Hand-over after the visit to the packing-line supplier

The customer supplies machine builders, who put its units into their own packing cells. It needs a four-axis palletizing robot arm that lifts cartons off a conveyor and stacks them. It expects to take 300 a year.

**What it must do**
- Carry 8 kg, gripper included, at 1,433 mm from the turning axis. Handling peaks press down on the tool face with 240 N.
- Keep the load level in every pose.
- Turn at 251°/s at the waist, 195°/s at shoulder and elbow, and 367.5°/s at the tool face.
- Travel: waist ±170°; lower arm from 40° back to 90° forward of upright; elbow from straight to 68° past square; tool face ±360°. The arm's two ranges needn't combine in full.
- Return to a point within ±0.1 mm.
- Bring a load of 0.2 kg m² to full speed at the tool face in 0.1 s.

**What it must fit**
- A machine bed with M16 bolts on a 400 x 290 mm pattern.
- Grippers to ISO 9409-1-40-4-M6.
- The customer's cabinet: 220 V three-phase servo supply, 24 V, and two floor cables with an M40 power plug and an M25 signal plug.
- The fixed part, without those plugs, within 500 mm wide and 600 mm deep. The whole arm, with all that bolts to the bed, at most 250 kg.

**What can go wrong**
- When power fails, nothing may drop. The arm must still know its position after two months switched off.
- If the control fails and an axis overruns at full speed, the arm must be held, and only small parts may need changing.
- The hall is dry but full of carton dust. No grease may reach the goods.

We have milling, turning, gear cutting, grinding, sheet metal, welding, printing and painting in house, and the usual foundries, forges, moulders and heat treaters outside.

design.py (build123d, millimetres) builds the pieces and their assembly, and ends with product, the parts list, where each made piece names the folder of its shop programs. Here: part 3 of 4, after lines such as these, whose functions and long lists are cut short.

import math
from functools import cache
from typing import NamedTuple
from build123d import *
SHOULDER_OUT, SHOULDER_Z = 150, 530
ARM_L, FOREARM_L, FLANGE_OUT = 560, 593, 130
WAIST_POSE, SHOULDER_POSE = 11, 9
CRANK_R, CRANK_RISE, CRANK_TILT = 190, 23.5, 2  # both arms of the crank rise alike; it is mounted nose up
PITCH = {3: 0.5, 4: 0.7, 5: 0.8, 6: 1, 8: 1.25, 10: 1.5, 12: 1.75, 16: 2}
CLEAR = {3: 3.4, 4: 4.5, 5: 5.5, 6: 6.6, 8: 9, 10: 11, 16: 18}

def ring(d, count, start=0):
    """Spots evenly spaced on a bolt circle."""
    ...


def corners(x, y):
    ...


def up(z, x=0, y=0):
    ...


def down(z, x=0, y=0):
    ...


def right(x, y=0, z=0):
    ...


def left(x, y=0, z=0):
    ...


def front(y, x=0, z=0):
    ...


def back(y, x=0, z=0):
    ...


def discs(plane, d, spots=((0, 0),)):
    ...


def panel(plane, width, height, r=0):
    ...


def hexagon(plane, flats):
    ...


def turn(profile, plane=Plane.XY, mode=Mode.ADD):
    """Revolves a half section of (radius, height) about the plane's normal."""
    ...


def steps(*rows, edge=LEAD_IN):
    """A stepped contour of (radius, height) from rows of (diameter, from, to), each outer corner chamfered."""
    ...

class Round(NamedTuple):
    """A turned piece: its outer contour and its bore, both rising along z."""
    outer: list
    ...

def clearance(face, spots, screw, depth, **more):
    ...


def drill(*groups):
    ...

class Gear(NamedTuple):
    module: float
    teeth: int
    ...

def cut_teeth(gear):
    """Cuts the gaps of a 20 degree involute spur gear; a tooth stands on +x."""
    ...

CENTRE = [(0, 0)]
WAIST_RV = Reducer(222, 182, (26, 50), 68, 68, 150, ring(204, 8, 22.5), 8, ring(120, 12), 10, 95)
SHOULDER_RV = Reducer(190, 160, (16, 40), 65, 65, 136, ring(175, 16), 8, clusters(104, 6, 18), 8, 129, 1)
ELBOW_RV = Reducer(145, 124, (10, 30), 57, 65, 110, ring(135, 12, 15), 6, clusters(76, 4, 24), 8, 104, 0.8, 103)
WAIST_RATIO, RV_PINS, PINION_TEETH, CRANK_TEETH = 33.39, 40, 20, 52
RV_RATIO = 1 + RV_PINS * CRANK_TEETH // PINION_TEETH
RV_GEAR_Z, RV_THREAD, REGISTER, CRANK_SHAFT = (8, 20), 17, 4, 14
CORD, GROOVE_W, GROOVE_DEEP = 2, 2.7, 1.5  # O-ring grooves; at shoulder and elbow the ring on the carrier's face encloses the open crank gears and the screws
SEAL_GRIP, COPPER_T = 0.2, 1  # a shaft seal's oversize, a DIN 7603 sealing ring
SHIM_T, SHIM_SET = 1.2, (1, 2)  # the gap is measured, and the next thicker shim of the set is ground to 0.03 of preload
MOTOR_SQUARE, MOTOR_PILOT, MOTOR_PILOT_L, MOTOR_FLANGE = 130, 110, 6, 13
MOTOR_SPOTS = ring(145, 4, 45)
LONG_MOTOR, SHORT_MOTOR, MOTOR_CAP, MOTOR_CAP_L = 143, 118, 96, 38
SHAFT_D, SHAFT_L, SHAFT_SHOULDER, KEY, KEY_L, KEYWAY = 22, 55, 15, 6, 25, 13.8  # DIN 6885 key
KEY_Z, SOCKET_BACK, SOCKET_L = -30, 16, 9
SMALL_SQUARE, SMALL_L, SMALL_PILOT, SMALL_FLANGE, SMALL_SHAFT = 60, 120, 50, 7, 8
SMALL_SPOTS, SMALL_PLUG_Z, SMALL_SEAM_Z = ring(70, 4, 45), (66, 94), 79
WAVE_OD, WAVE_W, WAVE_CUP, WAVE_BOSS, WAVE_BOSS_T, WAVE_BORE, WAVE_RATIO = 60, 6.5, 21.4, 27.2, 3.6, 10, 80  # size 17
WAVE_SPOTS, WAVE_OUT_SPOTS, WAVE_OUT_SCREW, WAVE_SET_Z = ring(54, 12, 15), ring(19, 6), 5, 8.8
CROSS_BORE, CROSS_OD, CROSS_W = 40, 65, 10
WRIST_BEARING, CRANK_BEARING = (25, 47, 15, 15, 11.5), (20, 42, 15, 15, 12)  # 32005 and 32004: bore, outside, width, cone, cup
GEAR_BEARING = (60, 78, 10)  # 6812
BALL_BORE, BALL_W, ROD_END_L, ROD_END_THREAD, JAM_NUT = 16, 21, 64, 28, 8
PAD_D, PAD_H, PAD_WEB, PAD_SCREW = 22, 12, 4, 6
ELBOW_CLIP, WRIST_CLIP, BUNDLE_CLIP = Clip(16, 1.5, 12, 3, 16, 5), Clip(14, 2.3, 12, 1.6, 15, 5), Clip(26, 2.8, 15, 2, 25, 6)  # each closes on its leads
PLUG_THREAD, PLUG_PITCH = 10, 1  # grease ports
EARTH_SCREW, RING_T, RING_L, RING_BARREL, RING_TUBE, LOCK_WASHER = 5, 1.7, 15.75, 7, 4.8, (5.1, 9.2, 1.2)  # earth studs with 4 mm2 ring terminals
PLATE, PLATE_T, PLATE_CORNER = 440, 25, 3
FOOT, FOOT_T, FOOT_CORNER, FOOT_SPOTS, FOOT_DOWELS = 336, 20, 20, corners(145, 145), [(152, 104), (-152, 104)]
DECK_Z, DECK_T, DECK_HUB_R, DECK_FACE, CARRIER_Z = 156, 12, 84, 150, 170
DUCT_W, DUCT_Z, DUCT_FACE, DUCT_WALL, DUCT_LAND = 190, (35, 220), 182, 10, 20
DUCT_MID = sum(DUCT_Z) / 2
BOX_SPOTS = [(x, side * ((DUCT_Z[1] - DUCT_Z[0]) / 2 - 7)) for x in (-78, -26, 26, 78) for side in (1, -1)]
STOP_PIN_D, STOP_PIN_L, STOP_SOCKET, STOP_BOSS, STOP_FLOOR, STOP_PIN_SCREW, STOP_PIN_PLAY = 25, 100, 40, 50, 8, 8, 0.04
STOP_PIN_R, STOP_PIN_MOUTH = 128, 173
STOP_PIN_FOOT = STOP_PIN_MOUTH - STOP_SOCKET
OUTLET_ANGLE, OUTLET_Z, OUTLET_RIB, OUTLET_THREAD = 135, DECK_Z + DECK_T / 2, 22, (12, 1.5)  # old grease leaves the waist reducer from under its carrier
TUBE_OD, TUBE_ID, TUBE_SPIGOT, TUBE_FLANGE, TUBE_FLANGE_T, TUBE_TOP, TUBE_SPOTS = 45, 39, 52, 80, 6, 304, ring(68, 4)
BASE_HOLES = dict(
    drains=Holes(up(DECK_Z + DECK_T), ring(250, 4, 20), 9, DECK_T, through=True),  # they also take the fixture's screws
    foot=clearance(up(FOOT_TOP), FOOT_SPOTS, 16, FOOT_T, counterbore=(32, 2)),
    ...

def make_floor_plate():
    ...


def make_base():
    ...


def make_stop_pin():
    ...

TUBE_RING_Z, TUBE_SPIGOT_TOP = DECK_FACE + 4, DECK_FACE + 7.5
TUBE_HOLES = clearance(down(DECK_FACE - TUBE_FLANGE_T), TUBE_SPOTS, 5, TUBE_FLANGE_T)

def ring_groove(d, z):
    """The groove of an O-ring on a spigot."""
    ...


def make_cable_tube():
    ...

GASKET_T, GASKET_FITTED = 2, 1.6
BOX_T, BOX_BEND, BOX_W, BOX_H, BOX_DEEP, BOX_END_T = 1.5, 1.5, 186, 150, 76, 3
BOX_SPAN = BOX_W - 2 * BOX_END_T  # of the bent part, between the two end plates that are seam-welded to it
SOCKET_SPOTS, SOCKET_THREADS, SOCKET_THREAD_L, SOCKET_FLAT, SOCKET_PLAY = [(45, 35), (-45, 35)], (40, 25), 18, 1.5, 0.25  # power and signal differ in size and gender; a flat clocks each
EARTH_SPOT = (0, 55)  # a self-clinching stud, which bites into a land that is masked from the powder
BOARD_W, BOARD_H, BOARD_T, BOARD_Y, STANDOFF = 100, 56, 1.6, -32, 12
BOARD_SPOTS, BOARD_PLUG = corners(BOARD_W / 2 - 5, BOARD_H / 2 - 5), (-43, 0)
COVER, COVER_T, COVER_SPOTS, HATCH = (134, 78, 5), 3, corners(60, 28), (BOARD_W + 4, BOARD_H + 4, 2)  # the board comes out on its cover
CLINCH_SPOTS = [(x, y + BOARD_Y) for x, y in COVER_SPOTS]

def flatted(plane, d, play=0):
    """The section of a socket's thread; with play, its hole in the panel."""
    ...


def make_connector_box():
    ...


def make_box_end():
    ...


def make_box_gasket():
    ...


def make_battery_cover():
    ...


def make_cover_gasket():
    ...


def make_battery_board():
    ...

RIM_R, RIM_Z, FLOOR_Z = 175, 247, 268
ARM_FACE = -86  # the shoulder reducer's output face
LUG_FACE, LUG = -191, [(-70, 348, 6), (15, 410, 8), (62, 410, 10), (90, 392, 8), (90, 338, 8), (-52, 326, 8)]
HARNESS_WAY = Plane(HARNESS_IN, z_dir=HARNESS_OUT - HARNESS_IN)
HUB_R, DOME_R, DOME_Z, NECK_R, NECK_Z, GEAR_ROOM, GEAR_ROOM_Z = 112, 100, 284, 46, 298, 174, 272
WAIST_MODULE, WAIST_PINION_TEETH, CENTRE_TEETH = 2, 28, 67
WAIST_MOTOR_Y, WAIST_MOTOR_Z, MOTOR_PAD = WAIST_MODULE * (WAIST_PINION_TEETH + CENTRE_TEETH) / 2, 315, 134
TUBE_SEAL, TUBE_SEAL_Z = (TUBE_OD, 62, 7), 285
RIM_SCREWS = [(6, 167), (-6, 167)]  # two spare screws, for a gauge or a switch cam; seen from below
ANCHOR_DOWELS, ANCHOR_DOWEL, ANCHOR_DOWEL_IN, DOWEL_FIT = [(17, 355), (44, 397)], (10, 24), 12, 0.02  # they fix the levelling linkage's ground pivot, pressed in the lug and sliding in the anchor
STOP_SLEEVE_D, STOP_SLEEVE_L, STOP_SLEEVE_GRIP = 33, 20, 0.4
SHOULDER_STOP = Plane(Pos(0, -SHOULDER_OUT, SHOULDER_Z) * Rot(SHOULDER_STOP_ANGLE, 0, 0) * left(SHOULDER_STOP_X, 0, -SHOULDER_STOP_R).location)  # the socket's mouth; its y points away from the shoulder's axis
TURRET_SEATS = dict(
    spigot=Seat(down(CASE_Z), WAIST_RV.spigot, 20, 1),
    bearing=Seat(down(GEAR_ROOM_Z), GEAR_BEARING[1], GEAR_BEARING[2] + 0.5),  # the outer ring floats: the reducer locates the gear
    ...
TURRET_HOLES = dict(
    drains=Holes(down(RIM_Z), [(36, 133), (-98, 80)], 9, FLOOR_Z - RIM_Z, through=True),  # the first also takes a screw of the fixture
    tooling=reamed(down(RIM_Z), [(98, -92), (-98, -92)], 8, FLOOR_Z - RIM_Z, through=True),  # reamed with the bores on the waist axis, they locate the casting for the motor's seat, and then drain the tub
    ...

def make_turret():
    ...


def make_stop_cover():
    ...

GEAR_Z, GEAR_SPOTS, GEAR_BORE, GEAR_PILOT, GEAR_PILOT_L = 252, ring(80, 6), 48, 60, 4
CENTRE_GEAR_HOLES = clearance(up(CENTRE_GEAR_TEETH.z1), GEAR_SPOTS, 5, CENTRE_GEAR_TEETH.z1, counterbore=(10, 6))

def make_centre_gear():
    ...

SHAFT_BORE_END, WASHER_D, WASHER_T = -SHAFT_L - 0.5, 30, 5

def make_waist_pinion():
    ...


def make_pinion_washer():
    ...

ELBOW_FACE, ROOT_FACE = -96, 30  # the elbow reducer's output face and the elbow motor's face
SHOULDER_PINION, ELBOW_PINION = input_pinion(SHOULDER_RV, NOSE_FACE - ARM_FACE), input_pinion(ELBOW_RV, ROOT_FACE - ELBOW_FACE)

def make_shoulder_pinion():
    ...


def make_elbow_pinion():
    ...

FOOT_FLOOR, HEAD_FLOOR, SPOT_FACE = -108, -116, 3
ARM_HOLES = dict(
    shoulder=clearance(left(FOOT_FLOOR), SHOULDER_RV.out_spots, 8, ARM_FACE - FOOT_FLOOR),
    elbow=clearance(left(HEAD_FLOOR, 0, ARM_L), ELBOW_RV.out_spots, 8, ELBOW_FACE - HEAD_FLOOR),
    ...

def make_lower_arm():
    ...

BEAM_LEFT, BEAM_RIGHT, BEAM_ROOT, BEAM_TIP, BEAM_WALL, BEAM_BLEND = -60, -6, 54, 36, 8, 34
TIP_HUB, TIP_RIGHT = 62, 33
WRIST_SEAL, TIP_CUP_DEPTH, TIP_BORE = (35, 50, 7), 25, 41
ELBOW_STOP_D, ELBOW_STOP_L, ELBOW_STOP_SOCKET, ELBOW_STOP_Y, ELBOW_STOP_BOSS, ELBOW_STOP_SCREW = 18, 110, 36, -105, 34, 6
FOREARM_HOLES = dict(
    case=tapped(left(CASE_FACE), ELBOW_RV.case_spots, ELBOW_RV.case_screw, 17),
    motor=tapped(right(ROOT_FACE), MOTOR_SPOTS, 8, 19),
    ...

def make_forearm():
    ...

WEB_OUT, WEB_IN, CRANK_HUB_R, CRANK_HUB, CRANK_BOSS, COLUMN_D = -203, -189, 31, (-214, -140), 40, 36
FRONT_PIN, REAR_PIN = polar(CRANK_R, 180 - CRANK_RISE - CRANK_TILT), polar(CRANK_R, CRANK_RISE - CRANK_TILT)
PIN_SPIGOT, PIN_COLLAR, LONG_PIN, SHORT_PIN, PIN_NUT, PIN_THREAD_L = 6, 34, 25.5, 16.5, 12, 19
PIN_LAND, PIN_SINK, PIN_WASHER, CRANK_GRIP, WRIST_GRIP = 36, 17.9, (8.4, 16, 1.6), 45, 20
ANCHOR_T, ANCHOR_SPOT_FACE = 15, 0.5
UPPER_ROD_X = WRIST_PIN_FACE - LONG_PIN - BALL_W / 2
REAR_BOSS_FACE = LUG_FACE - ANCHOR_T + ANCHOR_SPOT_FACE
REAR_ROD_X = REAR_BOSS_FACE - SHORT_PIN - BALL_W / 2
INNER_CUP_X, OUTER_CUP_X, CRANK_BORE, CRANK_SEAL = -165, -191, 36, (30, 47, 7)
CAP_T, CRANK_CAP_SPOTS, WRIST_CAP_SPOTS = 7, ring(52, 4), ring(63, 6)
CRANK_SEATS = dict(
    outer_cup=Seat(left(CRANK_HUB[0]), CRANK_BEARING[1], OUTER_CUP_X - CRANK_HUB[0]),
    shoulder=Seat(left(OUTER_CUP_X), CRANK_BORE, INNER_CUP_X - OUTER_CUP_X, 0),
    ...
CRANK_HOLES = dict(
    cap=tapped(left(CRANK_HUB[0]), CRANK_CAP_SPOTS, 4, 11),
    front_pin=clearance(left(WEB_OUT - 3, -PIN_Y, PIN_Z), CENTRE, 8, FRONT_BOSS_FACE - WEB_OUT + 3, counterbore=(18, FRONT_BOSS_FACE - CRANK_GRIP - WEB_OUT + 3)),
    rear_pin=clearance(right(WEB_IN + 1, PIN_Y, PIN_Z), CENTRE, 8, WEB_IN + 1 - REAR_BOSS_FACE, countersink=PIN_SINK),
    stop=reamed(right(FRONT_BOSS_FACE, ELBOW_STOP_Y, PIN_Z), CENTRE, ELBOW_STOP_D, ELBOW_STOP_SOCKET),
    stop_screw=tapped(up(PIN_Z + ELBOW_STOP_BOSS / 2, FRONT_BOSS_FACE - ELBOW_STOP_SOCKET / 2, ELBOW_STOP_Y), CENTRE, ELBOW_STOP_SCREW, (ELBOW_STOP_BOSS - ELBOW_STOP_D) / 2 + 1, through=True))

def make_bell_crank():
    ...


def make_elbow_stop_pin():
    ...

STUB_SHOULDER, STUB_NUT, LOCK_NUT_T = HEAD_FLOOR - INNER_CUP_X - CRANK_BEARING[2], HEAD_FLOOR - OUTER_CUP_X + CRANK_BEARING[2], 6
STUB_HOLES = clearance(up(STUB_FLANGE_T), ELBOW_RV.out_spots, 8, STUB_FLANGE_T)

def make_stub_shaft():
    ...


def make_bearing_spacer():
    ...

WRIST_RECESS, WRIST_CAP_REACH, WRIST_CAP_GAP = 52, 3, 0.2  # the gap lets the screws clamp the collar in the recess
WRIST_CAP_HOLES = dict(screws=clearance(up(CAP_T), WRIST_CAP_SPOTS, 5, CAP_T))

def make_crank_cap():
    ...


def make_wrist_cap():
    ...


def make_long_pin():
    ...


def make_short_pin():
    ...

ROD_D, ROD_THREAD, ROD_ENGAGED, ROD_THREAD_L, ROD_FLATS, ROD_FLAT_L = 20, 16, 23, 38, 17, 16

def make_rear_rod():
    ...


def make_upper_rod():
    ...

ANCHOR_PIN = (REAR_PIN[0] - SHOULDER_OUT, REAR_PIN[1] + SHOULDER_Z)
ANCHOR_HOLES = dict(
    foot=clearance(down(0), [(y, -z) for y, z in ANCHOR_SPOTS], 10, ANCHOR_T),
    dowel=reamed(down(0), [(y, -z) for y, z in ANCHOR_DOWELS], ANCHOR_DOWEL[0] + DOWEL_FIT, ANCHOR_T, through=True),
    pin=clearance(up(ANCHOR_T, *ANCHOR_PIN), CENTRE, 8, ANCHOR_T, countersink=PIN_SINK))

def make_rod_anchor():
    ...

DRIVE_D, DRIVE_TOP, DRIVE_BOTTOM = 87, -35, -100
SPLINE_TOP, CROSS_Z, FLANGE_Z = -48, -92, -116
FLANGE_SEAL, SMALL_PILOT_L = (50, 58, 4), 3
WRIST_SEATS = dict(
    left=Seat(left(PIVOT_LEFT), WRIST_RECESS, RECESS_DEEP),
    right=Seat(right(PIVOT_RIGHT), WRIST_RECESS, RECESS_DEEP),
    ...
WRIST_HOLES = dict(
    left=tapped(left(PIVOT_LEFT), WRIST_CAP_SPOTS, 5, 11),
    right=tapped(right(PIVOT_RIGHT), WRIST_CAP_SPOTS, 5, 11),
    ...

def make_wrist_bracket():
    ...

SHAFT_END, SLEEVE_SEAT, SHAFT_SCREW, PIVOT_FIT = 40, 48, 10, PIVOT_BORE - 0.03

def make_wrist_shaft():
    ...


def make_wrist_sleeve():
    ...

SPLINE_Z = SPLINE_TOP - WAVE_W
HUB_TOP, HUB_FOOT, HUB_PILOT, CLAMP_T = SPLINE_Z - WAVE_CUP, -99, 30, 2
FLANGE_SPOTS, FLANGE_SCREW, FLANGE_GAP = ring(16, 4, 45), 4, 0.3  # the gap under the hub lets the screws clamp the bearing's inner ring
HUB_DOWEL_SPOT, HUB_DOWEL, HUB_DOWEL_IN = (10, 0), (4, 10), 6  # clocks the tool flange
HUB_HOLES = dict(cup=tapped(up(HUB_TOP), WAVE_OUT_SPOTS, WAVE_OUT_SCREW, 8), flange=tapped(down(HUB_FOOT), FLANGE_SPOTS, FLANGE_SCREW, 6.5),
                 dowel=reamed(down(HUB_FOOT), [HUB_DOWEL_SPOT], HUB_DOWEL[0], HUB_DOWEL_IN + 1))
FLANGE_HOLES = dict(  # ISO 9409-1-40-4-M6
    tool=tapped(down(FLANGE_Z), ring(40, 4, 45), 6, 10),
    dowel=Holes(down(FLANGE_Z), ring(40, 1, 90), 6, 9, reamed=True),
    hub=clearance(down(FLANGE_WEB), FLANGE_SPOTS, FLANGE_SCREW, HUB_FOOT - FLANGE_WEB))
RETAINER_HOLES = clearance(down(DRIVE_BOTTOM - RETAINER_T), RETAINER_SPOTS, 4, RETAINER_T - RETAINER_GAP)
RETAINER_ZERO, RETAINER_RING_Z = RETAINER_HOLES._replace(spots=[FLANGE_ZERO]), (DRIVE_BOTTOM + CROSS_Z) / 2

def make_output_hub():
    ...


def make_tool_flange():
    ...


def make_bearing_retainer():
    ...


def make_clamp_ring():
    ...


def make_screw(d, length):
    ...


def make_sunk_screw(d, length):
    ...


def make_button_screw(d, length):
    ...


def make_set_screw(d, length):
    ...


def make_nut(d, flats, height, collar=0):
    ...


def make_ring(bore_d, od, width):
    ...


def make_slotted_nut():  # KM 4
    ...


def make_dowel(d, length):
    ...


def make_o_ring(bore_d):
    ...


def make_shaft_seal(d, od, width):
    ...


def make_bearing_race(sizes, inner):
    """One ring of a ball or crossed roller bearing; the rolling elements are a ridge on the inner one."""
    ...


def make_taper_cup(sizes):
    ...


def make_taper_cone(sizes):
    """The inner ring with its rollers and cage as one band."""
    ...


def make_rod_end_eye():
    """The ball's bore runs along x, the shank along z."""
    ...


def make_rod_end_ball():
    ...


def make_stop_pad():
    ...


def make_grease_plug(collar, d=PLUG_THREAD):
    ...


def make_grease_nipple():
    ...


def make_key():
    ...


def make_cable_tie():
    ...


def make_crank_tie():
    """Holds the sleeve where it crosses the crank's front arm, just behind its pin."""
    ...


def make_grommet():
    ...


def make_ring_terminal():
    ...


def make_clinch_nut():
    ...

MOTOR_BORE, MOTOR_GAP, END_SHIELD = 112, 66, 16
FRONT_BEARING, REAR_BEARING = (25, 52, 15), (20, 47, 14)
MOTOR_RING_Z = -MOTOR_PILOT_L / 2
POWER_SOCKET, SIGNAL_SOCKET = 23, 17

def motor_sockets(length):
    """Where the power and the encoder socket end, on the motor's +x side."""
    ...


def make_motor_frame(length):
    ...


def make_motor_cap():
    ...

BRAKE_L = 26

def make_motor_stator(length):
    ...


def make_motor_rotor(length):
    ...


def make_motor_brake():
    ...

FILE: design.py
def make_angled_plug(thread):
    """Screws down over its socket along -z; the lead leaves along +x."""
    with BuildPart() as plug:
        turn([(0, 7 - SOCKET_L - 5), (thread / 2 + 2, 7 - SOCKET_L - 5), (thread / 2 + 2, 2), (thread / 2, 2), (thread / 2, 0.8 * thread, 5), (0, 0.8 * thread)])
        turn([(0, 0), (0.34 * thread, 0), (0.34 * thread, 1.1 * thread), (0.26 * thread, 1.3 * thread), (0, 1.3 * thread)], right(0, 0, 0.45 * thread))
        extrude(discs(down(0), thread), SOCKET_L, mode=Mode.SUBTRACT)
    return plug.part


def make_small_motor_frame():
    with BuildPart() as frame:
        with BuildSketch():
            RectangleRounded(SMALL_SQUARE, SMALL_SQUARE, 2)
            with Locations(*SMALL_SPOTS):
                Circle(CLEAR[5] / 2, mode=Mode.SUBTRACT)
        extrude(amount=SMALL_FLANGE)
        with BuildSketch(up(SMALL_FLANGE)):
            Rectangle(SMALL_SQUARE, SMALL_SQUARE)
            with Locations(*corners(SMALL_SQUARE / 2, SMALL_SQUARE / 2)):
                RectangleRounded(21, 21, 5, mode=Mode.SUBTRACT)
        extrude(amount=SMALL_L - SMALL_FLANGE)
        with BuildSketch(up(SMALL_SEAM_Z)):  # the seam of the encoder's cover
            Rectangle(SMALL_SQUARE, SMALL_SQUARE)
            Rectangle(SMALL_SQUARE - 1.6, SMALL_SQUARE - 1.6, mode=Mode.SUBTRACT)
        extrude(amount=1, mode=Mode.SUBTRACT)
        extrude(discs(down(0), SMALL_PILOT - 0.04), SMALL_PILOT_L)
        turn([(0, -SMALL_PILOT_L), (6, -SMALL_PILOT_L), (6, 0), (14, 0), (14, 8), (25, 9), (25, 78), (14, 78), (14, 86), (6, 86), (6, 89), (24, 89), (24, SMALL_L - 3), (0, SMALL_L - 3)], mode=Mode.SUBTRACT)
    return frame.part


def make_small_motor_rotor():
    with BuildPart() as rotor:
        turn(Round(steps((SMALL_SHAFT, SPLINE_Z - DRIVE_TOP + 0.5, SPLINE_TOP + 4.6 - DRIVE_TOP), (9.96, SPLINE_TOP + 4.6 - DRIVE_TOP, 8), (12, 8, 16), (27, 16, 70), (12, 70, 78), (9.96, 78, 86), (6, 86, 104), edge=0.3)).section)
    return rotor.part


def make_small_plug():
    with BuildPart() as plug:
        extrude(panel(up(0), 22, 16, 3), 13)
        extrude(discs(right(0, 0, 6.5), 10), 20)
    return plug.part


# ---------------------------------------------------------------- reducers
def main_bearings(r, rv):
    """The two rows of the main bearing as ridges at radius r."""
    return [p for z in (24, rv.case_end - 10) for p in ((r, z - 4), (r + 4, z), (r, z + 4))]


def spigot_ring_z(rv):
    return rv.flange[1] + 6


def make_reducer_case(rv):
    (a, b), inside = rv.flange, (rv.journal or rv.carrier) / 2 + 0.1
    with BuildPart() as case:
        turn(steps((rv.spigot - 0.08, min(a - 5, 19), a), (rv.od, a, b), (rv.spigot - 0.08, b, rv.case_end), edge=1) + [(inside, rv.case_end), *main_bearings(inside, rv)[::-1], (inside, min(a - 5, 19))])
        ring_groove(rv.spigot, spigot_ring_z(rv))
        drill(clearance(down(a), rv.case_spots, rv.case_screw, b - a))
    return case.part


def crank_spots(rv):
    return ring(rv.module * (PINION_TEETH + CRANK_TEETH), 2)


def make_reducer_carrier(rv):
    r, inner, groove = rv.carrier / 2 - 0.02, (rv.journal or rv.carrier) / 2 - 0.02, (rv.face_ring + CORD) / 2
    side = [(r - 0.5, 0), (r, 0.5), *([(r, REGISTER), (inner, REGISTER)] if rv.journal else []), *main_bearings(inner, rv), (inner, rv.length)]
    with BuildPart() as carrier:
        turn([(0, 0), (groove - GROOVE_W / 2, 0), (groove - GROOVE_W / 2, GROOVE_DEEP), (groove + GROOVE_W / 2, GROOVE_DEEP), (groove + GROOVE_W / 2, 0), *side, (0, rv.length)])
        extrude(discs(up(0), rv.out_screw, rv.out_spots), RV_THREAD + 2, mode=Mode.SUBTRACT)
        if rv.module:
            turn([(0, 0), (12, 0), (12, 36), (19, 36), (19, rv.length), (0, rv.length)], mode=Mode.SUBTRACT)
            extrude(discs(up(0), rv.module * (CRANK_TEETH + 3), crank_spots(rv)), RV_GEAR_Z[1] + 0.1, mode=Mode.SUBTRACT)
            extrude(discs(up(RV_GEAR_Z[1]), CRANK_SHAFT + 0.06, crank_spots(rv)), rv.length - RV_GEAR_Z[1], mode=Mode.SUBTRACT)
        else:
            turn([(0, 0), (GEAR_BORE / 2 + 3, 0), (GEAR_BORE / 2 + 3, 10), (GEAR_BEARING[1] / 2, 10), (GEAR_BEARING[1] / 2, 10 + GEAR_BEARING[2]), (GEAR_PILOT / 2 + 1, 10 + GEAR_BEARING[2]), (GEAR_PILOT / 2 + 1, rv.length), (0, rv.length)], mode=Mode.SUBTRACT)
    return carrier.part


def make_reducer_crank(rv):
    """A crank gear on its eccentric shaft; the cycloid discs that it drives aren't drawn."""
    gear = Gear(rv.module, CRANK_TEETH, *RV_GEAR_Z)
    with BuildPart() as crank:
        turn([(0, gear.z0), (gear.tip / 2, gear.z0), (gear.tip / 2, gear.z1), (CRANK_SHAFT / 2, gear.z1), (CRANK_SHAFT / 2, rv.length - 2), (0, rv.length - 2)])
        cut_teeth(gear)
    return crank.part


INPUT_TOP = GEAR_Z - CARRIER_Z


def make_waist_input():
    with BuildPart() as sleeve:
        turn(steps((GEAR_PILOT - 0.04, 10.2, INPUT_TOP - 12), (94, INPUT_TOP - 12, INPUT_TOP), (GEAR_PILOT - 0.04, INPUT_TOP, INPUT_TOP + 3)) + [(GEAR_BORE / 2, INPUT_TOP + 3), (GEAR_BORE / 2, 10.2)])
        extrude(discs(down(INPUT_TOP), 5, GEAR_SPOTS), 12, mode=Mode.SUBTRACT)
    return sleeve.part


def make_circular_spline():
    with BuildPart() as spline:
        turn(Round(steps((WAVE_OD - 0.02, 0, WAVE_W)), [(21.63, 0), (21.63, WAVE_W)]).section)  # the fine teeth are drawn smooth
        drill(clearance(down(0), WAVE_SPOTS, 3, WAVE_W))
    return spline.part


def make_flexspline():
    r, t, low, boss = 21.44, 0.52, -WAVE_CUP, WAVE_BOSS / 2
    with BuildPart() as cup:
        turn([(WAVE_BORE / 2, low), (boss, low), (boss, low + t / 2), (r - 4 * t, low + t / 2), (r - t / 2, low + 4 * t), (r - t / 2, -t), (r, 0), (r, WAVE_W), (r - 1.5 * t, WAVE_W),
              (r - 1.5 * t, low + 4.5 * t), (r - 4.5 * t, low + 1.5 * t), (boss, low + 1.5 * t), (boss, low + WAVE_BOSS_T), (WAVE_BORE / 2, low + WAVE_BOSS_T)])
        drill(clearance(down(low), WAVE_OUT_SPOTS, WAVE_OUT_SCREW, WAVE_BOSS_T))
    return cup.part


WAVE_SET_FACES = [right(9.4, 0, WAVE_SET_Z), front(-9.4, 0, WAVE_SET_Z)]


def make_wave_generator():
    with BuildPart() as generator:
        turn([(SMALL_SHAFT / 2, 0), (20.5, 0), (20.5, WAVE_W - 0.3), (19, WAVE_W - 0.3), (19, 3), (16.5, 3), (16.5, WAVE_W - 0.3), (9.4, WAVE_W - 0.3), (9.4, WAVE_W + 4.6), (SMALL_SHAFT / 2, WAVE_W + 4.6)])
        for face in WAVE_SET_FACES:
            extrude(discs(face, 3), -7, mode=Mode.SUBTRACT)
    return generator.part


def socket_shell(d):
    """The shell of a panel connector with a flat on its thread and a key in its mouth."""
    extrude(flatted(up(-SOCKET_THREAD_L), d), SOCKET_THREAD_L)
    turn([(0, 0), (d / 2 + 4, 0), (d / 2 + 4, 4), (d / 2 + 1, 4), (d / 2 + 1, 22), (d / 2 - 1.5, 22), (d / 2 - 1.5, 8), (0, 8)])
    extrude(panel(up(8, 0, d / 2 - 2), 3, 2.5), 14)


def make_power_socket():
    with BuildPart() as socket:
        socket_shell(SOCKET_THREADS[0])
        extrude(discs(up(8), 2, ring(26, 14) + ring(14, 8)), 9)
        extrude(discs(up(8), 3.6), 12)  # the earth pin makes first and breaks last
    return socket.part


def make_signal_socket():
    with BuildPart() as socket:
        socket_shell(SOCKET_THREADS[1])
        extrude(discs(up(8), 17), 11)
        extrude(discs(down(19), 1.2, ring(13, 12) + ring(6.5, 6) + CENTRE), 9, mode=Mode.SUBTRACT)
    return socket.part


def make_clinch_stud():
    with BuildPart() as stud:
        turn([(0, 0), (EARTH_SCREW / 2, 0), (EARTH_SCREW / 2, 11.4), (EARTH_SCREW / 2 - 0.6, 12), (0, 12)])
    return stud.part


def make_tube_bush():
    r, inside = TUBE_ID / 2 + 0.03, TUBE_ID / 2 - 1.5
    with BuildPart() as bush:
        turn([(inside, -10), (r - 0.5, -10), (r, -9.5), (r, 0), (24, 0), (24, 4, 1.5), (inside, 4, 3)])
    return bush.part


def make_clip(clip):
    out, _, high = clip.middle()
    with BuildPart() as band:
        extrude(discs(front(0, out, high), 2 * high), clip.width / 2, both=True)
        extrude(panel(up(0, out / 2 - clip.width / 4), out + clip.width / 2, clip.width), clip.legs)
        extrude(discs(front(0, out, high), clip.d), clip.width / 2, both=True, mode=Mode.SUBTRACT)
        extrude(discs(up(0), clip.screw + 0.3), clip.legs, mode=Mode.SUBTRACT)
    return band.part


def make_standoff():
    with BuildPart() as standoff:
        extrude(hexagon(up(0), 5.5), STANDOFF)
        Hole(1.5)
    return standoff.part


# ================================================================ where the links stand
BASE = Rot(0, 0, -WAIST_POSE)
ARM = Pos(0, -SHOULDER_OUT, SHOULDER_Z) * Rot(SHOULDER_POSE, 0, 0)
FOREARM = ARM * Pos(0, 0, ARM_L)
ELBOW = Pos(FOREARM.position)
CRANK = ELBOW * Rot(-CRANK_TILT, 0, 0)
WRIST = Pos((FOREARM * Pos(0, -FOREARM_L, 0)).position)
REAR_ROD = Pos(REAR_ROD_X, *ANCHOR_PIN) * Rot(SHOULDER_POSE, 0, 0)
UPPER_ROD = ELBOW * Pos(UPPER_ROD_X, *FRONT_PIN) * Rot(SHOULDER_POSE + 90, 0, 0)
DRIVE = WRIST * Pos(0, -FLANGE_OUT, 0)
BOX = BASE * back(DUCT_FACE + GASKET_FITTED, 0, DUCT_MID).location * Rot(0, 0, 180)
COVER_AT = BOX * Pos(0, BOARD_Y, BOX_DEEP + GASKET_FITTED)
BOARD = COVER_AT * down(-STANDOFF).location
BUNDLE_CLIPS = [BASE * BASE_HOLES["clip"].places()[0], TURRET_HOLES["clip"].places()[0]]
STOP_PINS = [BASE * Pos(0, -STOP_PIN_R, STOP_PIN_FOOT), SHOULDER_STOP.location * down(STOP_PIN_L - STOP_SOCKET).location]
WAIST_UNIT = Pos(0, 0, CARRIER_Z)
SHOULDER_UNIT, ELBOW_UNIT = ARM * right(ARM_FACE).location, FOREARM * right(ELBOW_FACE).location
SHOULDER_CASE = right(ARM_FACE, -SHOULDER_OUT, SHOULDER_Z).location
WAIST_MOTOR = Pos(0, WAIST_MOTOR_Y, WAIST_MOTOR_Z)
SHOULDER_MOTOR = TURRET_SEATS["shoulder_motor"].face.location
ELBOW_MOTOR = FOREARM * right(ROOT_FACE).location * Rot(0, 0, -90)
FLANGE_MOTOR = DRIVE * Pos(0, 0, DRIVE_TOP)
ROTORS = [WAIST_MOTOR * Rot(0, 0, -90), SHOULDER_MOTOR * Rot(0, 0, SHOULDER_POSE), ELBOW_MOTOR * Rot(0, 0, 90)]  # each with a tooth on the line of centres
MOTORS = [(WAIST_MOTOR, LONG_MOTOR), (SHOULDER_MOTOR, LONG_MOTOR), (ELBOW_MOTOR, SHORT_MOTOR)]
CENTRE_GEAR_AT = Pos(0, 0, GEAR_Z) * Rot(0, 0, 90 + 180 / CENTRE_TEETH)
STUB = FOREARM * left(HEAD_FLOOR).location
ANCHOR_AT = right(LUG_FACE - ANCHOR_T).location
WRIST_AXLE = WRIST * right(0).location
LEAD_CLIP, WRIST_CLIP_AT = FOREARM * FOREARM_HOLES["clip"].places()[0], WRIST * WRIST_HOLES["clip"].places()[0]
PINS = [left(REAR_BOSS_FACE, *ANCHOR_PIN).location, CRANK * CRANK_SEATS["rear_pin"].face.location, CRANK * CRANK_SEATS["front_pin"].face.location, WRIST * WRIST_SEATS["pin"].face.location]
STANDOFFS = [SHORT_PIN, SHORT_PIN, LONG_PIN, LONG_PIN]
ROD_ENDS = [REAR_ROD, REAR_ROD * Pos(0, 0, ARM_L) * Rot(180, 0, 0), UPPER_ROD, UPPER_ROD * Pos(0, 0, FOREARM_L) * Rot(180, 0, 0)]
CRANK_CUPS = [CRANK * right(INNER_CUP_X).location, CRANK * left(OUTER_CUP_X).location]
WRIST_CUPS = [WRIST * left(BEAM_LEFT + TIP_CUP_DEPTH).location, WRIST * right(TIP_RIGHT - TIP_CUP_DEPTH).location]
WRIST_CAPS = [WRIST * WRIST_SEATS[side].face.offset(WRIST_CAP_GAP).location for side in ("left", "right")]
STOP_PAD = FOREARM * FOREARM_HOLES["pad"].places()[0]
TAPER_PLUGS = [at * holes.places(-1)[0] for at, holes in ((FOREARM, FOREARM_HOLES["inlet"]), (FOREARM, FOREARM_HOLES["tip_port"]), (ARM, ARM_HOLES["outlet"]))]
TAPER_PLUGS += [WRIST * WRIST_HOLES[port].places()[0] for port in ("inlet", "outlet")]
PIN_SCREWS = [at * down(-grip).location for at, grip in zip(PINS, (LUG_FACE - REAR_BOSS_FACE, WEB_IN + 1 - REAR_BOSS_FACE, CRANK_GRIP, WRIST_GRIP))]
POWER_PLUGS = [at * motor_sockets(length)[0].location * Rot(0, 0, 180) for at, length in MOTORS]
SIGNAL_PLUGS = [at * motor_sockets(length)[1].location * Rot(0, 0, 180) for at, length in MOTORS]
SMALL_PLUGS = [FLANGE_MOTOR * right(SMALL_SQUARE / 2, 0, z).location * Rot(0, 0, 200) for z in SMALL_PLUG_Z]
SOCKETS = [BOX * Pos(*spot, BOX_DEEP) for spot in SOCKET_SPOTS]
REAR_TIES, UPPER_TIES, REAR_TIE_TURN, UPPER_TIE_TURN = (84, 342), (230, 396), 155, 15
TIES = [REAR_ROD * Pos(0, 0, z) * Rot(0, 0, REAR_TIE_TURN) for z in REAR_TIES] + [UPPER_ROD * Pos(0, 0, z) * Rot(0, 0, UPPER_TIE_TURN) for z in UPPER_TIES]
PORTS = [TURRET_HOLES["shoulder_port"].places()[0], ARM * ARM_HOLES["port"].places()[0], CRANK * left(CRANK_HUB[0] - CAP_T).location]
# The earth studs of box, base, turret and wrist, each with the angles of its ring terminals.
EARTH_STUDS = [(BOX * down(BOX_DEEP - BOX_T, *EARTH_SPOT).location, (60, 120)), (BASE * BASE_HOLES["earth"].places()[0], (-97, -53)),
               (TURRET_HOLES["earth"].places()[0], (90, 270)), (WRIST * WRIST_HOLES["earth"].places()[0], (270,))]
TERMINALS = [at * Pos(0, 0, n * RING_T) * Rot(0, 0, angle) for at, angles in EARTH_STUDS for n, angle in enumerate(angles)]
EARTH_WASHERS = [at * Pos(0, 0, len(angles) * RING_T) for at, angles in EARTH_STUDS]

if __name__ == "__main__":
    screw, o_ring = make_screw, cache(make_o_ring)
    long_frame, long_stator, long_rotor = make_motor_frame(LONG_MOTOR), make_motor_stator(LONG_MOTOR), make_motor_rotor(LONG_MOTOR)
    motor_cap, brake, encoder, key = make_motor_cap(), make_motor_brake(), make_ring(9.2, 52, 24), make_key()
    front_bearing, rear_bearing, small_bearing = make_ring(*FRONT_BEARING), make_ring(*REAR_BEARING), make_ring(10, 28, 8)
    power_plug, signal_plug, small_plug = make_angled_plug(POWER_SOCKET), make_angled_plug(SIGNAL_SOCKET), make_small_plug()
    shoulder_crank, elbow_crank = make_reducer_crank(SHOULDER_RV), make_reducer_crank(ELBOW_RV)
    short_pin, long_pin, eye, ball = make_short_pin(), make_long_pin(), make_rod_end_eye(), make_rod_end_ball()
    jam_nut, pin_nut, pin_washer, foot_washer = make_nut(ROD_THREAD, 24, JAM_NUT), make_nut(PIN_NUT, 18, 10.8, 3.6), make_ring(13, 24, 2.5), make_ring(17, 30, 3)
    crank_cup, crank_cone, wrist_cup, wrist_cone = make_taper_cup(CRANK_BEARING), make_taper_cone(CRANK_BEARING), make_taper_cup(WRIST_BEARING), make_taper_cone(WRIST_BEARING)
    wrist_cap, wrist_seal, stop_pin, tie = make_wrist_cap(), make_shaft_seal(*WRIST_SEAL), make_stop_pin(), make_cable_tie()
    nipple, flat_plug, taper_plug, dowel, standoff, hub_set_screw = make_grease_nipple(), make_grease_plug(3), make_grease_plug(0), make_dowel(10, 36), make_standoff(), make_set_screw(3, 5)
    box_end, clinch_nut, bundle_clip, tube_bush, ring_terminal = make_box_end(), make_clinch_nut(), make_clip(BUNDLE_CLIP), make_tube_bush(), make_ring_terminal()
    lock_washer, copper_ring, screw_washer, sunk_screw, anchor_dowel = make_ring(*LOCK_WASHER), make_ring(10.2, 14, COPPER_T), make_ring(*PIN_WASHER), make_sunk_screw(8, 25), make_dowel(*ANCHOR_DOWEL)
    cranks = lambda unit, rv: [unit * Pos(u, v) * Rot(0, 0, 180 / CRANK_TEETH) for u, v in crank_spots(rv)]
    case_screws = lambda unit, rv: [unit * down(rv.flange[0], u, v).location for u, v in rv.case_spots]
    assembly = Compound(children=[
        BASE * make_floor_plate(),  # Floor plate-1
        BASE * make_base(),  # Base-1
        *[at * stop_pin for at in STOP_PINS],  # Stop pin
        BASE * BASE_HOLES["outlet"].places(-1)[0] * make_grease_plug(0, OUTLET_THREAD[0]),  # Drain plug-1
        *[BASE * Pos(x, y, PLATE_T - 18) * dowel for x, y in FOOT_DOWELS],  # Foot dowel
        *[BASE * at * foot_washer for at in BASE_HOLES["foot"].places()],  # Foot washer
        *[BASE * at * screw(16, 45) for at in BASE_HOLES["foot"].places(3)],  # Foot bolt
        BOX * Pos(0, 0, -GASKET_FITTED) * make_box_gasket(),  # Box gasket-1
        BOX * make_connector_box(),  # Connector box-1
        *[BOX * right(x).location * box_end for x in (BOX_SPAN / 2, -BOX_W / 2)],  # Box end
        *[BOX * Pos(x, y, BOX_T) * screw(5, 12) for x, y in BOX_SPOTS],  # Box screw
        SOCKETS[0] * make_power_socket(),  # Power socket-1
        SOCKETS[1] * make_signal_socket(),  # Signal socket-1
        SOCKETS[0] * down(-BOX_T).location * make_nut(SOCKET_THREADS[0], 46, 6),  # Socket nut-1
        SOCKETS[1] * down(-BOX_T).location * make_nut(SOCKET_THREADS[1], 30, 6),  # Small socket nut-1
        BOX * down(BOX_DEEP, *EARTH_SPOT).location * make_clinch_stud(),  # Earth stud-1
        *[at * ring_terminal for at in TERMINALS],  # Ring terminal
        *[at * lock_washer for at in EARTH_WASHERS],  # Lock washer
        EARTH_WASHERS[0] * Pos(0, 0, LOCK_WASHER[2]) * make_nut(EARTH_SCREW, 8, 4.7),  # Earth nut-1
        *[at * Pos(0, 0, LOCK_WASHER[2]) * screw(EARTH_SCREW, 12) for at in EARTH_WASHERS[1:]],  # Earth screw
        *[BOX * down(BOX_DEEP - BOX_T, x, y).location * clinch_nut for x, y in CLINCH_SPOTS],  # Clinch nut
        COVER_AT * Pos(0, 0, -GASKET_FITTED) * make_cover_gasket(),  # Cover gasket-1
        COVER_AT * make_battery_cover(),  # Battery cover-1
        *[COVER_AT * Pos(x, y, COVER_T) * screw(4, 10) for x, y in COVER_SPOTS],  # Cover screw
        BOARD * make_battery_board(),  # Battery board-1
        *[BOARD * down(0, x, y).location * standoff for x, y in BOARD_SPOTS],  # Standoff
        *[BOARD * Pos(x, y, BOARD_T) * screw(3, 6) for x, y in BOARD_SPOTS],  # Board screw
        *[COVER_AT * Pos(x, y, COVER_T) * screw(3, 8) for x, y in BOARD_SPOTS],  # Standoff screw
        STOP_PAD * make_stop_pad(),  # Stop pad-1
        STOP_PAD * Pos(0, 0, PAD_WEB) * make_button_screw(PAD_SCREW, 12),  # Pad screw-1
        BASE * make_cable_tube(),  # Cable tube-1
        BASE * Pos(0, 0, TUBE_RING_Z) * o_ring(TUBE_SPIGOT - 3),  # Tube O-ring-1
        *[BASE * face.location * tube_bush for face in (up(TUBE_TOP), TUBE_HOLES.face)],  # Tube bush
        *[BASE * at * screw(5, 16) for at in TUBE_HOLES.places()],  # Tube screw
        *[at * bundle_clip for at in BUNDLE_CLIPS],  # Bundle clip
        *[at * Pos(0, 0, BUNDLE_CLIP.legs) * screw(BUNDLE_CLIP.screw, 12) for at in BUNDLE_CLIPS],  # Bundle clip screw
        # waist
        BASE * WAIST_UNIT * make_reducer_carrier(WAIST_RV),  # Waist reducer carrier-1
        WAIST_UNIT * make_reducer_case(WAIST_RV),  # Waist reducer case-1
        CENTRE_GEAR_AT * Pos(0, 0, -INPUT_TOP) * make_waist_input(),  # Waist reducer input-1
        WAIST_UNIT * Pos(0, 0, 10) * make_ring(*GEAR_BEARING),  # Waist reducer input bearing-1
        WAIST_UNIT * Pos(0, 0, GROOVE_DEEP / 2) * o_ring(WAIST_RV.face_ring),  # Waist face O-ring-1
        WAIST_UNIT * Pos(0, 0, spigot_ring_z(WAIST_RV)) * o_ring(WAIST_RV.spigot - 3),  # Waist case O-ring-1
        *[BASE * at * screw(10, 35) for at in BASE_HOLES["carrier"].places()],  # Waist carrier screw
        *[at * screw(8, 40) for at in case_screws(WAIST_UNIT, WAIST_RV)],  # Waist case screw
        CENTRE_GEAR_AT * make_centre_gear(),  # Centre gear-1
        *[CENTRE_GEAR_AT * at * screw(5, 20) for at in CENTRE_GEAR_HOLES.places()],  # Centre gear screw
        Pos(0, 0, GEAR_ROOM_Z) * make_bearing_race(GEAR_BEARING, False),  # Gear bearing outer ring-1
        Pos(0, 0, GEAR_ROOM_Z) * make_bearing_race(GEAR_BEARING, True),  # Gear bearing inner ring-1
        down(TUBE_SEAL_Z + TUBE_SEAL[2]).location * make_shaft_seal(*TUBE_SEAL),  # Tube seal-1
        Location() * make_turret(),  # Turret-1
        HARNESS_WAY.location * make_grommet(),  # Harness grommet-1
        Pos(0, 0, FLOOR_Z) * make_stop_cover(),  # Stop cover-1
        *[at * screw(4, 10) for at in TURRET_HOLES["cover"].places(COVER_T)],  # Stop cover screw
        STOP_PINS[1] * Pos(0, 0, 1) * make_ring(STOP_PIN_D - STOP_SLEEVE_GRIP, STOP_SLEEVE_D, STOP_SLEEVE_L),  # Stop sleeve-1
        TURRET_HOLES["stop_screw"].places()[0] * screw(STOP_PIN_SCREW, 20),  # Stop pin screw-1
        *[Pos(x, -y, FLOOR_Z) * screw(5, 10) for x, y in RIM_SCREWS],  # Rim screw
        *[at * nipple for at in TURRET_HOLES["waist_ports"].places()],  # Grease nipple
        ROTORS[0] * make_waist_pinion(),  # Waist pinion-1
        ROTORS[0] * down(SHAFT_BORE_END).location * make_pinion_washer(),  # Pinion washer-1
        ROTORS[0] * down(SHAFT_BORE_END - WASHER_T).location * screw(6, 20),  # Waist pinion screw-1
        # the three large motors
        *[at * long_frame for at, _ in MOTORS[:2]],  # Long motor frame
        *[at * long_stator for at, _ in MOTORS[:2]],  # Long motor stator
        *[at * long_rotor for at in ROTORS[:2]],  # Long motor rotor
        *[at * Pos(0, 0, -2) * front_bearing for at, _ in MOTORS[:2]],  # Long motor front bearing
        *[at * Pos(0, 0, n - END_SHIELD) * rear_bearing for at, n in MOTORS[:2]],  # Long motor rear bearing
        *[at * Pos(0, 0, n - END_SHIELD - BRAKE_L) * brake for at, n in MOTORS[:2]],  # Long motor brake
        *[at * Pos(0, 0, n) * encoder for at, n in MOTORS[:2]],  # Long motor encoder
        *[at * Pos(0, 0, n) * motor_cap for at, n in MOTORS[:2]],  # Long motor cap
        ELBOW_MOTOR * make_motor_frame(SHORT_MOTOR),  # Short motor frame-1
        ELBOW_MOTOR * make_motor_stator(SHORT_MOTOR),  # Short motor stator-1
        ROTORS[2] * make_motor_rotor(SHORT_MOTOR),  # Short motor rotor-1
        ELBOW_MOTOR * Pos(0, 0, -2) * front_bearing,  # Short motor front bearing-1
        ELBOW_MOTOR * Pos(0, 0, SHORT_MOTOR - END_SHIELD) * rear_bearing,  # Short motor rear bearing-1
        ELBOW_MOTOR * Pos(0, 0, SHORT_MOTOR - END_SHIELD - BRAKE_L) * brake,  # Short motor brake-1
        ELBOW_MOTOR * Pos(0, 0, SHORT_MOTOR) * encoder,  # Short motor encoder-1
        ELBOW_MOTOR * Pos(0, 0, SHORT_MOTOR) * motor_cap,  # Short motor cap-1
        *[at * key for at in ROTORS],  # Key
        *[at * Pos(0, 0, MOTOR_RING_Z) * o_ring(MOTOR_PILOT - 3) for at, _ in MOTORS],  # Motor O-ring
        *[at * Pos(u, v, MOTOR_FLANGE) * screw(8, 30) for at, _ in MOTORS for u, v in MOTOR_SPOTS],  # Motor screw
        *[at * power_plug for at in POWER_PLUGS],  # Power plug
        *[at * signal_plug for at in SIGNAL_PLUGS],  # Encoder plug
        # shoulder
        SHOULDER_CASE * make_reducer_case(SHOULDER_RV),  # Shoulder reducer case-1
        SHOULDER_UNIT * make_reducer_carrier(SHOULDER_RV),  # Shoulder reducer carrier-1
        *[at * shoulder_crank for at in cranks(SHOULDER_UNIT, SHOULDER_RV)],  # Shoulder reducer crank
        SHOULDER_UNIT * Pos(0, 0, GROOVE_DEEP / 2) * o_ring(SHOULDER_RV.face_ring),  # Shoulder face O-ring-1
        SHOULDER_CASE * Pos(0, 0, spigot_ring_z(SHOULDER_RV)) * o_ring(SHOULDER_RV.spigot - 3),  # Shoulder case O-ring-1
        *[at * screw(8, 40) for at in case_screws(SHOULDER_CASE, SHOULDER_RV)],  # Shoulder case screw
        ROTORS[1] * make_shoulder_pinion(),  # Shoulder pinion-1
        ROTORS[1] * down(SHOULDER_PINION[1].z0).location * screw(6, 55),  # Shoulder pinion screw-1
        ARM * make_lower_arm(),  # Lower arm-1
        *[ARM * at * screw(8, 35) for at in ARM_HOLES["shoulder"].places()],  # Arm screw
        *[at * copper_ring for at in PORTS],  # Sealing ring
        *[at * Pos(0, 0, COPPER_T) * flat_plug for at in PORTS],  # Grease plug
        # elbow
        ELBOW_UNIT * make_reducer_case(ELBOW_RV),  # Elbow reducer case-1
        ELBOW_UNIT * make_reducer_carrier(ELBOW_RV),  # Elbow reducer carrier-1
        *[at * elbow_crank for at in cranks(ELBOW_UNIT, ELBOW_RV)],  # Elbow reducer crank
        ELBOW_UNIT * Pos(0, 0, GROOVE_DEEP / 2) * o_ring(ELBOW_RV.face_ring),  # Elbow face O-ring-1
        ELBOW_UNIT * Pos(0, 0, spigot_ring_z(ELBOW_RV)) * o_ring(ELBOW_RV.spigot - 3),  # Elbow case O-ring-1
        *[at * screw(6, 35) for at in case_screws(ELBOW_UNIT, ELBOW_RV)],  # Elbow case screw
        ROTORS[2] * make_elbow_pinion(),  # Elbow pinion-1
        ROTORS[2] * down(ELBOW_PINION[1].z0).location * screw(6, 75),  # Elbow pinion screw-1
        FOREARM * make_forearm(),  # Forearm-1
        *[at * taper_plug for at in TAPER_PLUGS],  # Taper plug
        LEAD_CLIP * make_clip(ELBOW_CLIP),  # Lead clip-1
        *[at * Pos(0, 0, clip.legs) * screw(clip.screw, 12) for at, clip in ((LEAD_CLIP, ELBOW_CLIP), (WRIST_CLIP_AT, WRIST_CLIP))],  # Clip screw
        # bell crank and rods
        STUB * make_stub_shaft(),  # Stub shaft-1

        *[STUB * at * screw(8, 45) for at in STUB_HOLES.places()],  # Stub shaft screw
        CRANK * make_bell_crank(),  # Bell crank-1
        CRANK * CRANK_HOLES["stop"].places(-ELBOW_STOP_SOCKET)[0] * make_elbow_stop_pin(),  # Elbow stop pin-1
        CRANK * CRANK_HOLES["stop_screw"].places((ELBOW_STOP_D - STOP_PIN_PLAY - ELBOW_STOP_BOSS) / 2 + 8)[0] * make_set_screw(ELBOW_STOP_SCREW, 8),  # Stop set screw-1
        CRANK * left(CRANK_HUB[1]).location * make_shaft_seal(*CRANK_SEAL),  # Crank seal-1
        *[at * crank_cup for at in CRANK_CUPS],  # Crank bearing cup
        *[at * crank_cone for at in CRANK_CUPS],  # Crank bearing cone
        CRANK * left(INNER_CUP_X).location * make_bearing_spacer(),  # Bearing spacer-1
        STUB * Pos(0, 0, STUB_NUT) * make_slotted_nut(),  # Slotted nut-1
        CRANK * right(OUTER_CUP_X).location * make_ring(CRANK_BEARING[0] + 0.1, 28, SHIM_T),  # Crank shim-1
        CRANK * left(CRANK_HUB[0]).location * make_crank_cap(),  # Crank cap-1
        *[CRANK * at * screw(4, 16) for at in CRANK_HOLES["cap"].places(CAP_T)],  # Crank cap screw
        ANCHOR_AT * make_rod_anchor(),  # Rod anchor-1
        *[ANCHOR_AT * at * screw(10, 30) for at in ANCHOR_HOLES["foot"].places()],  # Anchor screw
        *[at * anchor_dowel for at in TURRET_HOLES["dowels"].places(-ANCHOR_DOWEL_IN)],  # Anchor dowel
        *[at * short_pin for at in PINS[:2]],  # Short pin
        *[at * long_pin for at in PINS[2:]],  # Long pin
        *[at * sunk_screw for at in PIN_SCREWS[:2]],  # Sunk pin screw
        *[at * screw_washer for at in PIN_SCREWS[2:]],  # Pin screw washer
        PIN_SCREWS[2] * Pos(0, 0, PIN_WASHER[2]) * screw(8, 55),  # Crank pin screw-1
        PIN_SCREWS[3] * Pos(0, 0, PIN_WASHER[2]) * screw(8, 30),  # Pin screw-1
        *[at * Pos(0, 0, n + BALL_W) * pin_washer for at, n in zip(PINS, STANDOFFS)],  # Pin washer
        *[at * Pos(0, 0, n + BALL_W + 2.5) * pin_nut for at, n in zip(PINS, STANDOFFS)],  # Pin nut
        REAR_ROD * make_rear_rod(),  # Rear rod-1
        UPPER_ROD * make_upper_rod(),  # Upper rod-1
        *[at * eye for at in ROD_ENDS[::2]],  # Right-hand rod end
        *[at * ball for at in ROD_ENDS[::2]],  # Right-hand rod end ball
        *[at * eye for at in ROD_ENDS[1::2]],  # Left-hand rod end
        *[at * ball for at in ROD_ENDS[1::2]],  # Left-hand rod end ball
        *[at * Pos(0, 0, ROD_END_L) * jam_nut for at in ROD_ENDS[::2]],  # Right-hand jam nut
        *[at * Pos(0, 0, ROD_END_L) * jam_nut for at in ROD_ENDS[1::2]],  # Left-hand jam nut
        *[at * tie for at in TIES],  # Cable tie
        CRANK * make_crank_tie(),  # Crank tie-1
        # wrist
        WRIST * make_wrist_bracket(),  # Wrist bracket-1
        WRIST_AXLE * make_wrist_shaft(),  # Wrist shaft-1
        WRIST_AXLE * make_wrist_sleeve(),  # Wrist sleeve-1
        WRIST_AXLE * Pos(0, 0, SLEEVE_SEAT) * screw(SHAFT_SCREW, 25),  # Shaft screw-1
        *[WRIST * face.location * wrist_seal for face in (right(BEAM_LEFT), left(TIP_RIGHT))],  # Wrist seal
        *[at * wrist_cup for at in WRIST_CUPS],  # Wrist bearing cup
        *[at * wrist_cone for at in WRIST_CUPS],  # Wrist bearing cone
        WRIST_AXLE * Pos(0, 0, SHAFT_END) * make_ring(18, WRIST_BEARING[0] - 0.2, SHIM_T),  # Wrist shim-1
        *[at * wrist_cap for at in WRIST_CAPS],  # Wrist cap
        *[at * p * screw(5, 16) for at in WRIST_CAPS for p in WRIST_CAP_HOLES["screws"].places()],  # Wrist cap screw
        *[WRIST * at * screw(6, 8) for at in WRIST_HOLES["hose"].places()],  # Hose bracket screw
        WRIST_CLIP_AT * make_clip(WRIST_CLIP),  # Wrist clip-1
        # flange drive
        FLANGE_MOTOR * make_small_motor_frame(),  # Small motor frame-1
        FLANGE_MOTOR * Pos(0, 0, 14) * make_ring(28, 50, 58),  # Small motor stator-1
        FLANGE_MOTOR * make_small_motor_rotor(),  # Small motor rotor-1
        *[FLANGE_MOTOR * Pos(0, 0, z) * small_bearing for z in (0, 78)],  # Small motor bearing
        FLANGE_MOTOR * Pos(0, 0, 89) * make_ring(6.2, 38, 20),  # Small motor encoder-1
        *[at * small_plug for at in SMALL_PLUGS],  # Small plug
        *[WRIST * at * screw(5, 16) for at in WRIST_HOLES["motor"].places(SMALL_FLANGE)],  # Small motor screw
        FLANGE_MOTOR * Pos(0, 0, -SMALL_PILOT_L - GROOVE_DEEP / 2) * o_ring(SMALL_PILOT - 2 * CORD),  # Small motor O-ring-1
        DRIVE * Pos(0, 0, SPLINE_Z) * make_circular_spline(),  # Circular spline-1
        DRIVE * Pos(0, 0, SPLINE_Z) * make_flexspline(),  # Flexspline-1
        DRIVE * Pos(0, 0, SPLINE_Z) * make_wave_generator(),  # Wave generator-1
        *[DRIVE * Pos(0, 0, SPLINE_Z) * face.location * Pos(0, 0, -0.4) * hub_set_screw for face in WAVE_SET_FACES],  # Generator set screw
        *[WRIST * at * screw(3, 12) for at in WRIST_HOLES["spline"].places(WAVE_W)],  # Spline screw
        DRIVE * Pos(0, 0, HUB_TOP + WAVE_BOSS_T) * make_clamp_ring(),  # Clamp ring-1
        *[DRIVE * at * screw(WAVE_OUT_SCREW, 12) for at in HUB_HOLES["cup"].places(WAVE_BOSS_T + CLAMP_T)],  # Flexspline screw
        DRIVE * make_output_hub(),  # Output hub-1
        DRIVE * Pos(0, 0, CROSS_Z) * make_bearing_race((CROSS_BORE, CROSS_OD, CROSS_W), False),  # Flange bearing outer ring-1
        DRIVE * Pos(0, 0, CROSS_Z) * make_bearing_race((CROSS_BORE, CROSS_OD, CROSS_W), True),  # Flange bearing inner ring-1
        DRIVE * make_bearing_retainer(),  # Bearing retainer-1
        DRIVE * Pos(0, 0, RETAINER_RING_Z) * o_ring(CROSS_OD - 3),  # Retainer O-ring-1
        *[DRIVE * at * screw(4, 12) for at in RETAINER_HOLES.places()],  # Retainer screw
        DRIVE * Pos(0, 0, DRIVE_BOTTOM - 0.5 - FLANGE_SEAL[2]) * make_shaft_seal(*FLANGE_SEAL),  # Flange seal-1
        DRIVE * HUB_HOLES["dowel"].places(-HUB_DOWEL_IN)[0] * make_dowel(*HUB_DOWEL),  # Hub dowel-1
        DRIVE * make_tool_flange(),  # Tool flange-1
        *[DRIVE * at * screw(FLANGE_SCREW, 12) for at in FLANGE_HOLES["hub"].places()],  # Flange screw
    ])

    def point(at, x=0, y=0, z=0):
        return [round(v, 3) for v in (at * Pos(x, y, z)).position]

    def way(at, x=0, y=0, z=1):
        return [round(v, 5) for v in (at * Pos(x, y, z)).position - at.position]

    def some(name, *numbers):
        """Names of copies: one number gives so many, several give just these."""
        return [f"{name}-{k}" for k in (range(1, numbers[0] + 1) if len(numbers) == 1 else numbers)]

    def one(*names, copy=1):
        return [f"{name}-{copy}" for name in names]

    def made(name, material, finish, **more):
        return {name: {"folder": name.lower().replace(" ", "_"), "material": material, "finish": finish, **more}}

    def bought(name, sold_as, grams, finish="steel", material="steel", **more):
        return {name: {"bought": sold_as, "grams": grams, "finish": finish, "material": material, **more}}

    def thread(d, pitch, at, length, male=False, **more):
        return {"male": male, "d": d, "pitch": pitch, "from": point(at), "to": point(at, z=-length), **more}

    def threads(d, face, spots, length):
        return [thread(d, PITCH[d], face.location * Pos(u, v), length) for u, v in spots]

    def large_motor(name, sold_as, length, frame, stator, rotor):
        sockets = [motor_sockets(n)[k].location for k, n in enumerate((length, 0))]
        return {**bought(f"{name} frame", sold_as, frame, BLACK, "aluminium", threads=[thread(POWER_SOCKET, 1, sockets[0], SOCKET_L, True)]),
                **bought(f"{name} stator", sold_as, stator, "copper"),
                **bought(f"{name} rotor", sold_as, rotor, threads=threads(6, down(-SHAFT_L), CENTRE, 18)),
                **bought(f"{name} front bearing", sold_as, 130), **bought(f"{name} rear bearing", sold_as, 110),
                **bought(f"{name} brake", sold_as, 1000), **bought(f"{name} encoder", sold_as, 90, "green plastic", "PC"),
                **bought(f"{name} cap", sold_as, 230, BLACK, "aluminium", threads=[thread(SIGNAL_SOCKET, 1, sockets[1], SOCKET_L, True)])}

    def reducer(name, sold_as, rv, case, carrier):
        return {**bought(f"{name} reducer case", sold_as, case, "blackened steel"),
                **bought(f"{name} reducer carrier", sold_as, carrier, threads=threads(rv.out_screw, down(0), rv.out_spots, RV_THREAD + 2))}

    ORANGE, BLACK, BLACKENED, GEAR_STEEL = "#d2763c paint", "black paint", "blackened steel", "case-hardening steel 16MnCr5"
    WAIST_GEARS = "hollow cycloidal reducer, 33.39 to 1, 490 N m, with main bearing"
    SHOULDER_GEARS, ELBOW_GEARS = [f"cycloidal reducer, {RV_RATIO} to 1, {torque} N m, with main bearing" for torque in (412, 167)]
    FLANGE_GEARS = "strain wave reducer, component set of size 17, 80 to 1, 22 N m, output for 6 x M5 on 19"
    LARGE_MOTOR = "AC servo motor 220 V {} kW, {} N m at 2000 rpm, 3500 rpm at most, with shaft seal, 24 V brake, thermal protector and absolute encoder"
    SMALL_MOTOR = "AC servo motor 220 V 0.4 kW, 1.27 N m at 3000 rpm, 6000 rpm at most, with short 8 mm shaft, shaft seal, thermal protector and absolute encoder"
    CROSSED, TIE = "crossed roller bearing 40 x 65 x 10, split outer ring, 10.6 kN", "cable tie 4.8 x {}, nylon, 220 N"
    SHIM, LINED_CLIP = "shim ring {} x {} x {}, steel, DIN 988, picked from a set of {} to {} thick in steps of 0.1", "rubber-lined steel P-clip {0.d} x {0.width} for M{0.screw}, DIN 3016"
    SCREWS = {  # class 12.9. Earth screws have lock washers; all others, the set screws and the slotted nut get medium threadlocker, which no join says
        "Foot bolt": (16, 45), "Box screw": (5, 12), "Earth screw": (5, 12), "Cover screw": (4, 10), "Board screw": (3, 6), "Standoff screw": (3, 8),
        "Tube screw": (5, 16), "Waist carrier screw": (10, 35), "Waist case screw": (8, 40), "Centre gear screw": (5, 20), "Rim screw": (5, 10), "Bundle clip screw": (BUNDLE_CLIP.screw, 12),
        "Stop cover screw": (4, 10), "Stop pin screw": (STOP_PIN_SCREW, 20), "Waist pinion screw": (6, 20), "Motor screw": (8, 30), "Shoulder case screw": (8, 40), "Shoulder pinion screw": (6, 55), "Arm screw": (8, 35),
        "Elbow case screw": (6, 35), "Clip screw": (5, 12), "Elbow pinion screw": (6, 75), "Stub shaft screw": (8, 45), "Crank cap screw": (4, 16), "Anchor screw": (10, 30),
        "Pin screw": (8, 30), "Crank pin screw": (8, 55), "Shaft screw": (SHAFT_SCREW, 25), "Wrist cap screw": (5, 16), "Hose bracket screw": (6, 8), "Small motor screw": (5, 16), "Spline screw": (3, 12),
        "Flexspline screw": (WAVE_OUT_SCREW, 12), "Retainer screw": (4, 12), "Flange screw": (FLANGE_SCREW, 12)}
    O_RINGS = {
        "Tube O-ring": TUBE_SPIGOT - 3, "Waist face O-ring": WAIST_RV.face_ring, "Waist case O-ring": WAIST_RV.spigot - 3, "Motor O-ring": MOTOR_PILOT - 3,
        "Shoulder face O-ring": SHOULDER_RV.face_ring, "Shoulder case O-ring": SHOULDER_RV.spigot - 3, "Elbow face O-ring": ELBOW_RV.face_ring, "Elbow case O-ring": ELBOW_RV.spigot - 3,
        "Retainer O-ring": CROSS_OD - 3, "Small motor O-ring": SMALL_PILOT - 2 * CORD}
    SEALS = {"Tube seal": (TUBE_SEAL, 22), "Crank seal": (CRANK_SEAL, 14), "Wrist seal": (WRIST_SEAL, 15), "Flange seal": (FLANGE_SEAL, 5)}
    plug_thread = [thread(PLUG_THREAD, PLUG_PITCH, Location(), 8, True)]
    pieces = {
        **made("Floor plate", "mild steel S235", "#645c52 steel"), **made("Base", "ductile iron", BLACK), **made("Turret", "ductile iron", ORANGE),
        **made("Lower arm", "ductile iron", ORANGE), **made("Forearm", "aluminium A356", ORANGE), **made("Bell crank", "aluminium A356", ORANGE),
        **made("Wrist bracket", "aluminium A356", ORANGE), **made("Connector box", "steel DC01", BLACK), **made("Box gasket", "rubber NBR", "black rubber"),
        **made("Battery cover", "mild steel S235", BLACK), **made("Cover gasket", "rubber NBR", "black rubber"), **made("Stop cover", "mild steel S235", BLACK),
        **made("Battery board", "FR4", "green plastic"), **made("Cable tube", "steel C45", BLACKENED), **made("Stop pin", "structural steel S355", BLACKENED),
        **made("Box end", "mild steel S235", BLACK), **made("Elbow stop pin", "structural steel S355", ORANGE), **made("Wrist sleeve", "steel C45", BLACKENED),
        **made("Centre gear", GEAR_STEEL, "steel"), **made("Waist pinion", GEAR_STEEL, "steel"), **made("Shoulder pinion", GEAR_STEEL, "steel"),
        **made("Elbow pinion", GEAR_STEEL, "steel"), **made("Pinion washer", "structural steel S355", "steel"), **made("Stub shaft", "alloy steel 42CrMo4", BLACKENED),
        **made("Bearing spacer", "steel C45", "steel"), **made("Crank cap", "steel C45", BLACKENED), **made("Rod anchor", "mild steel S235", BLACK),
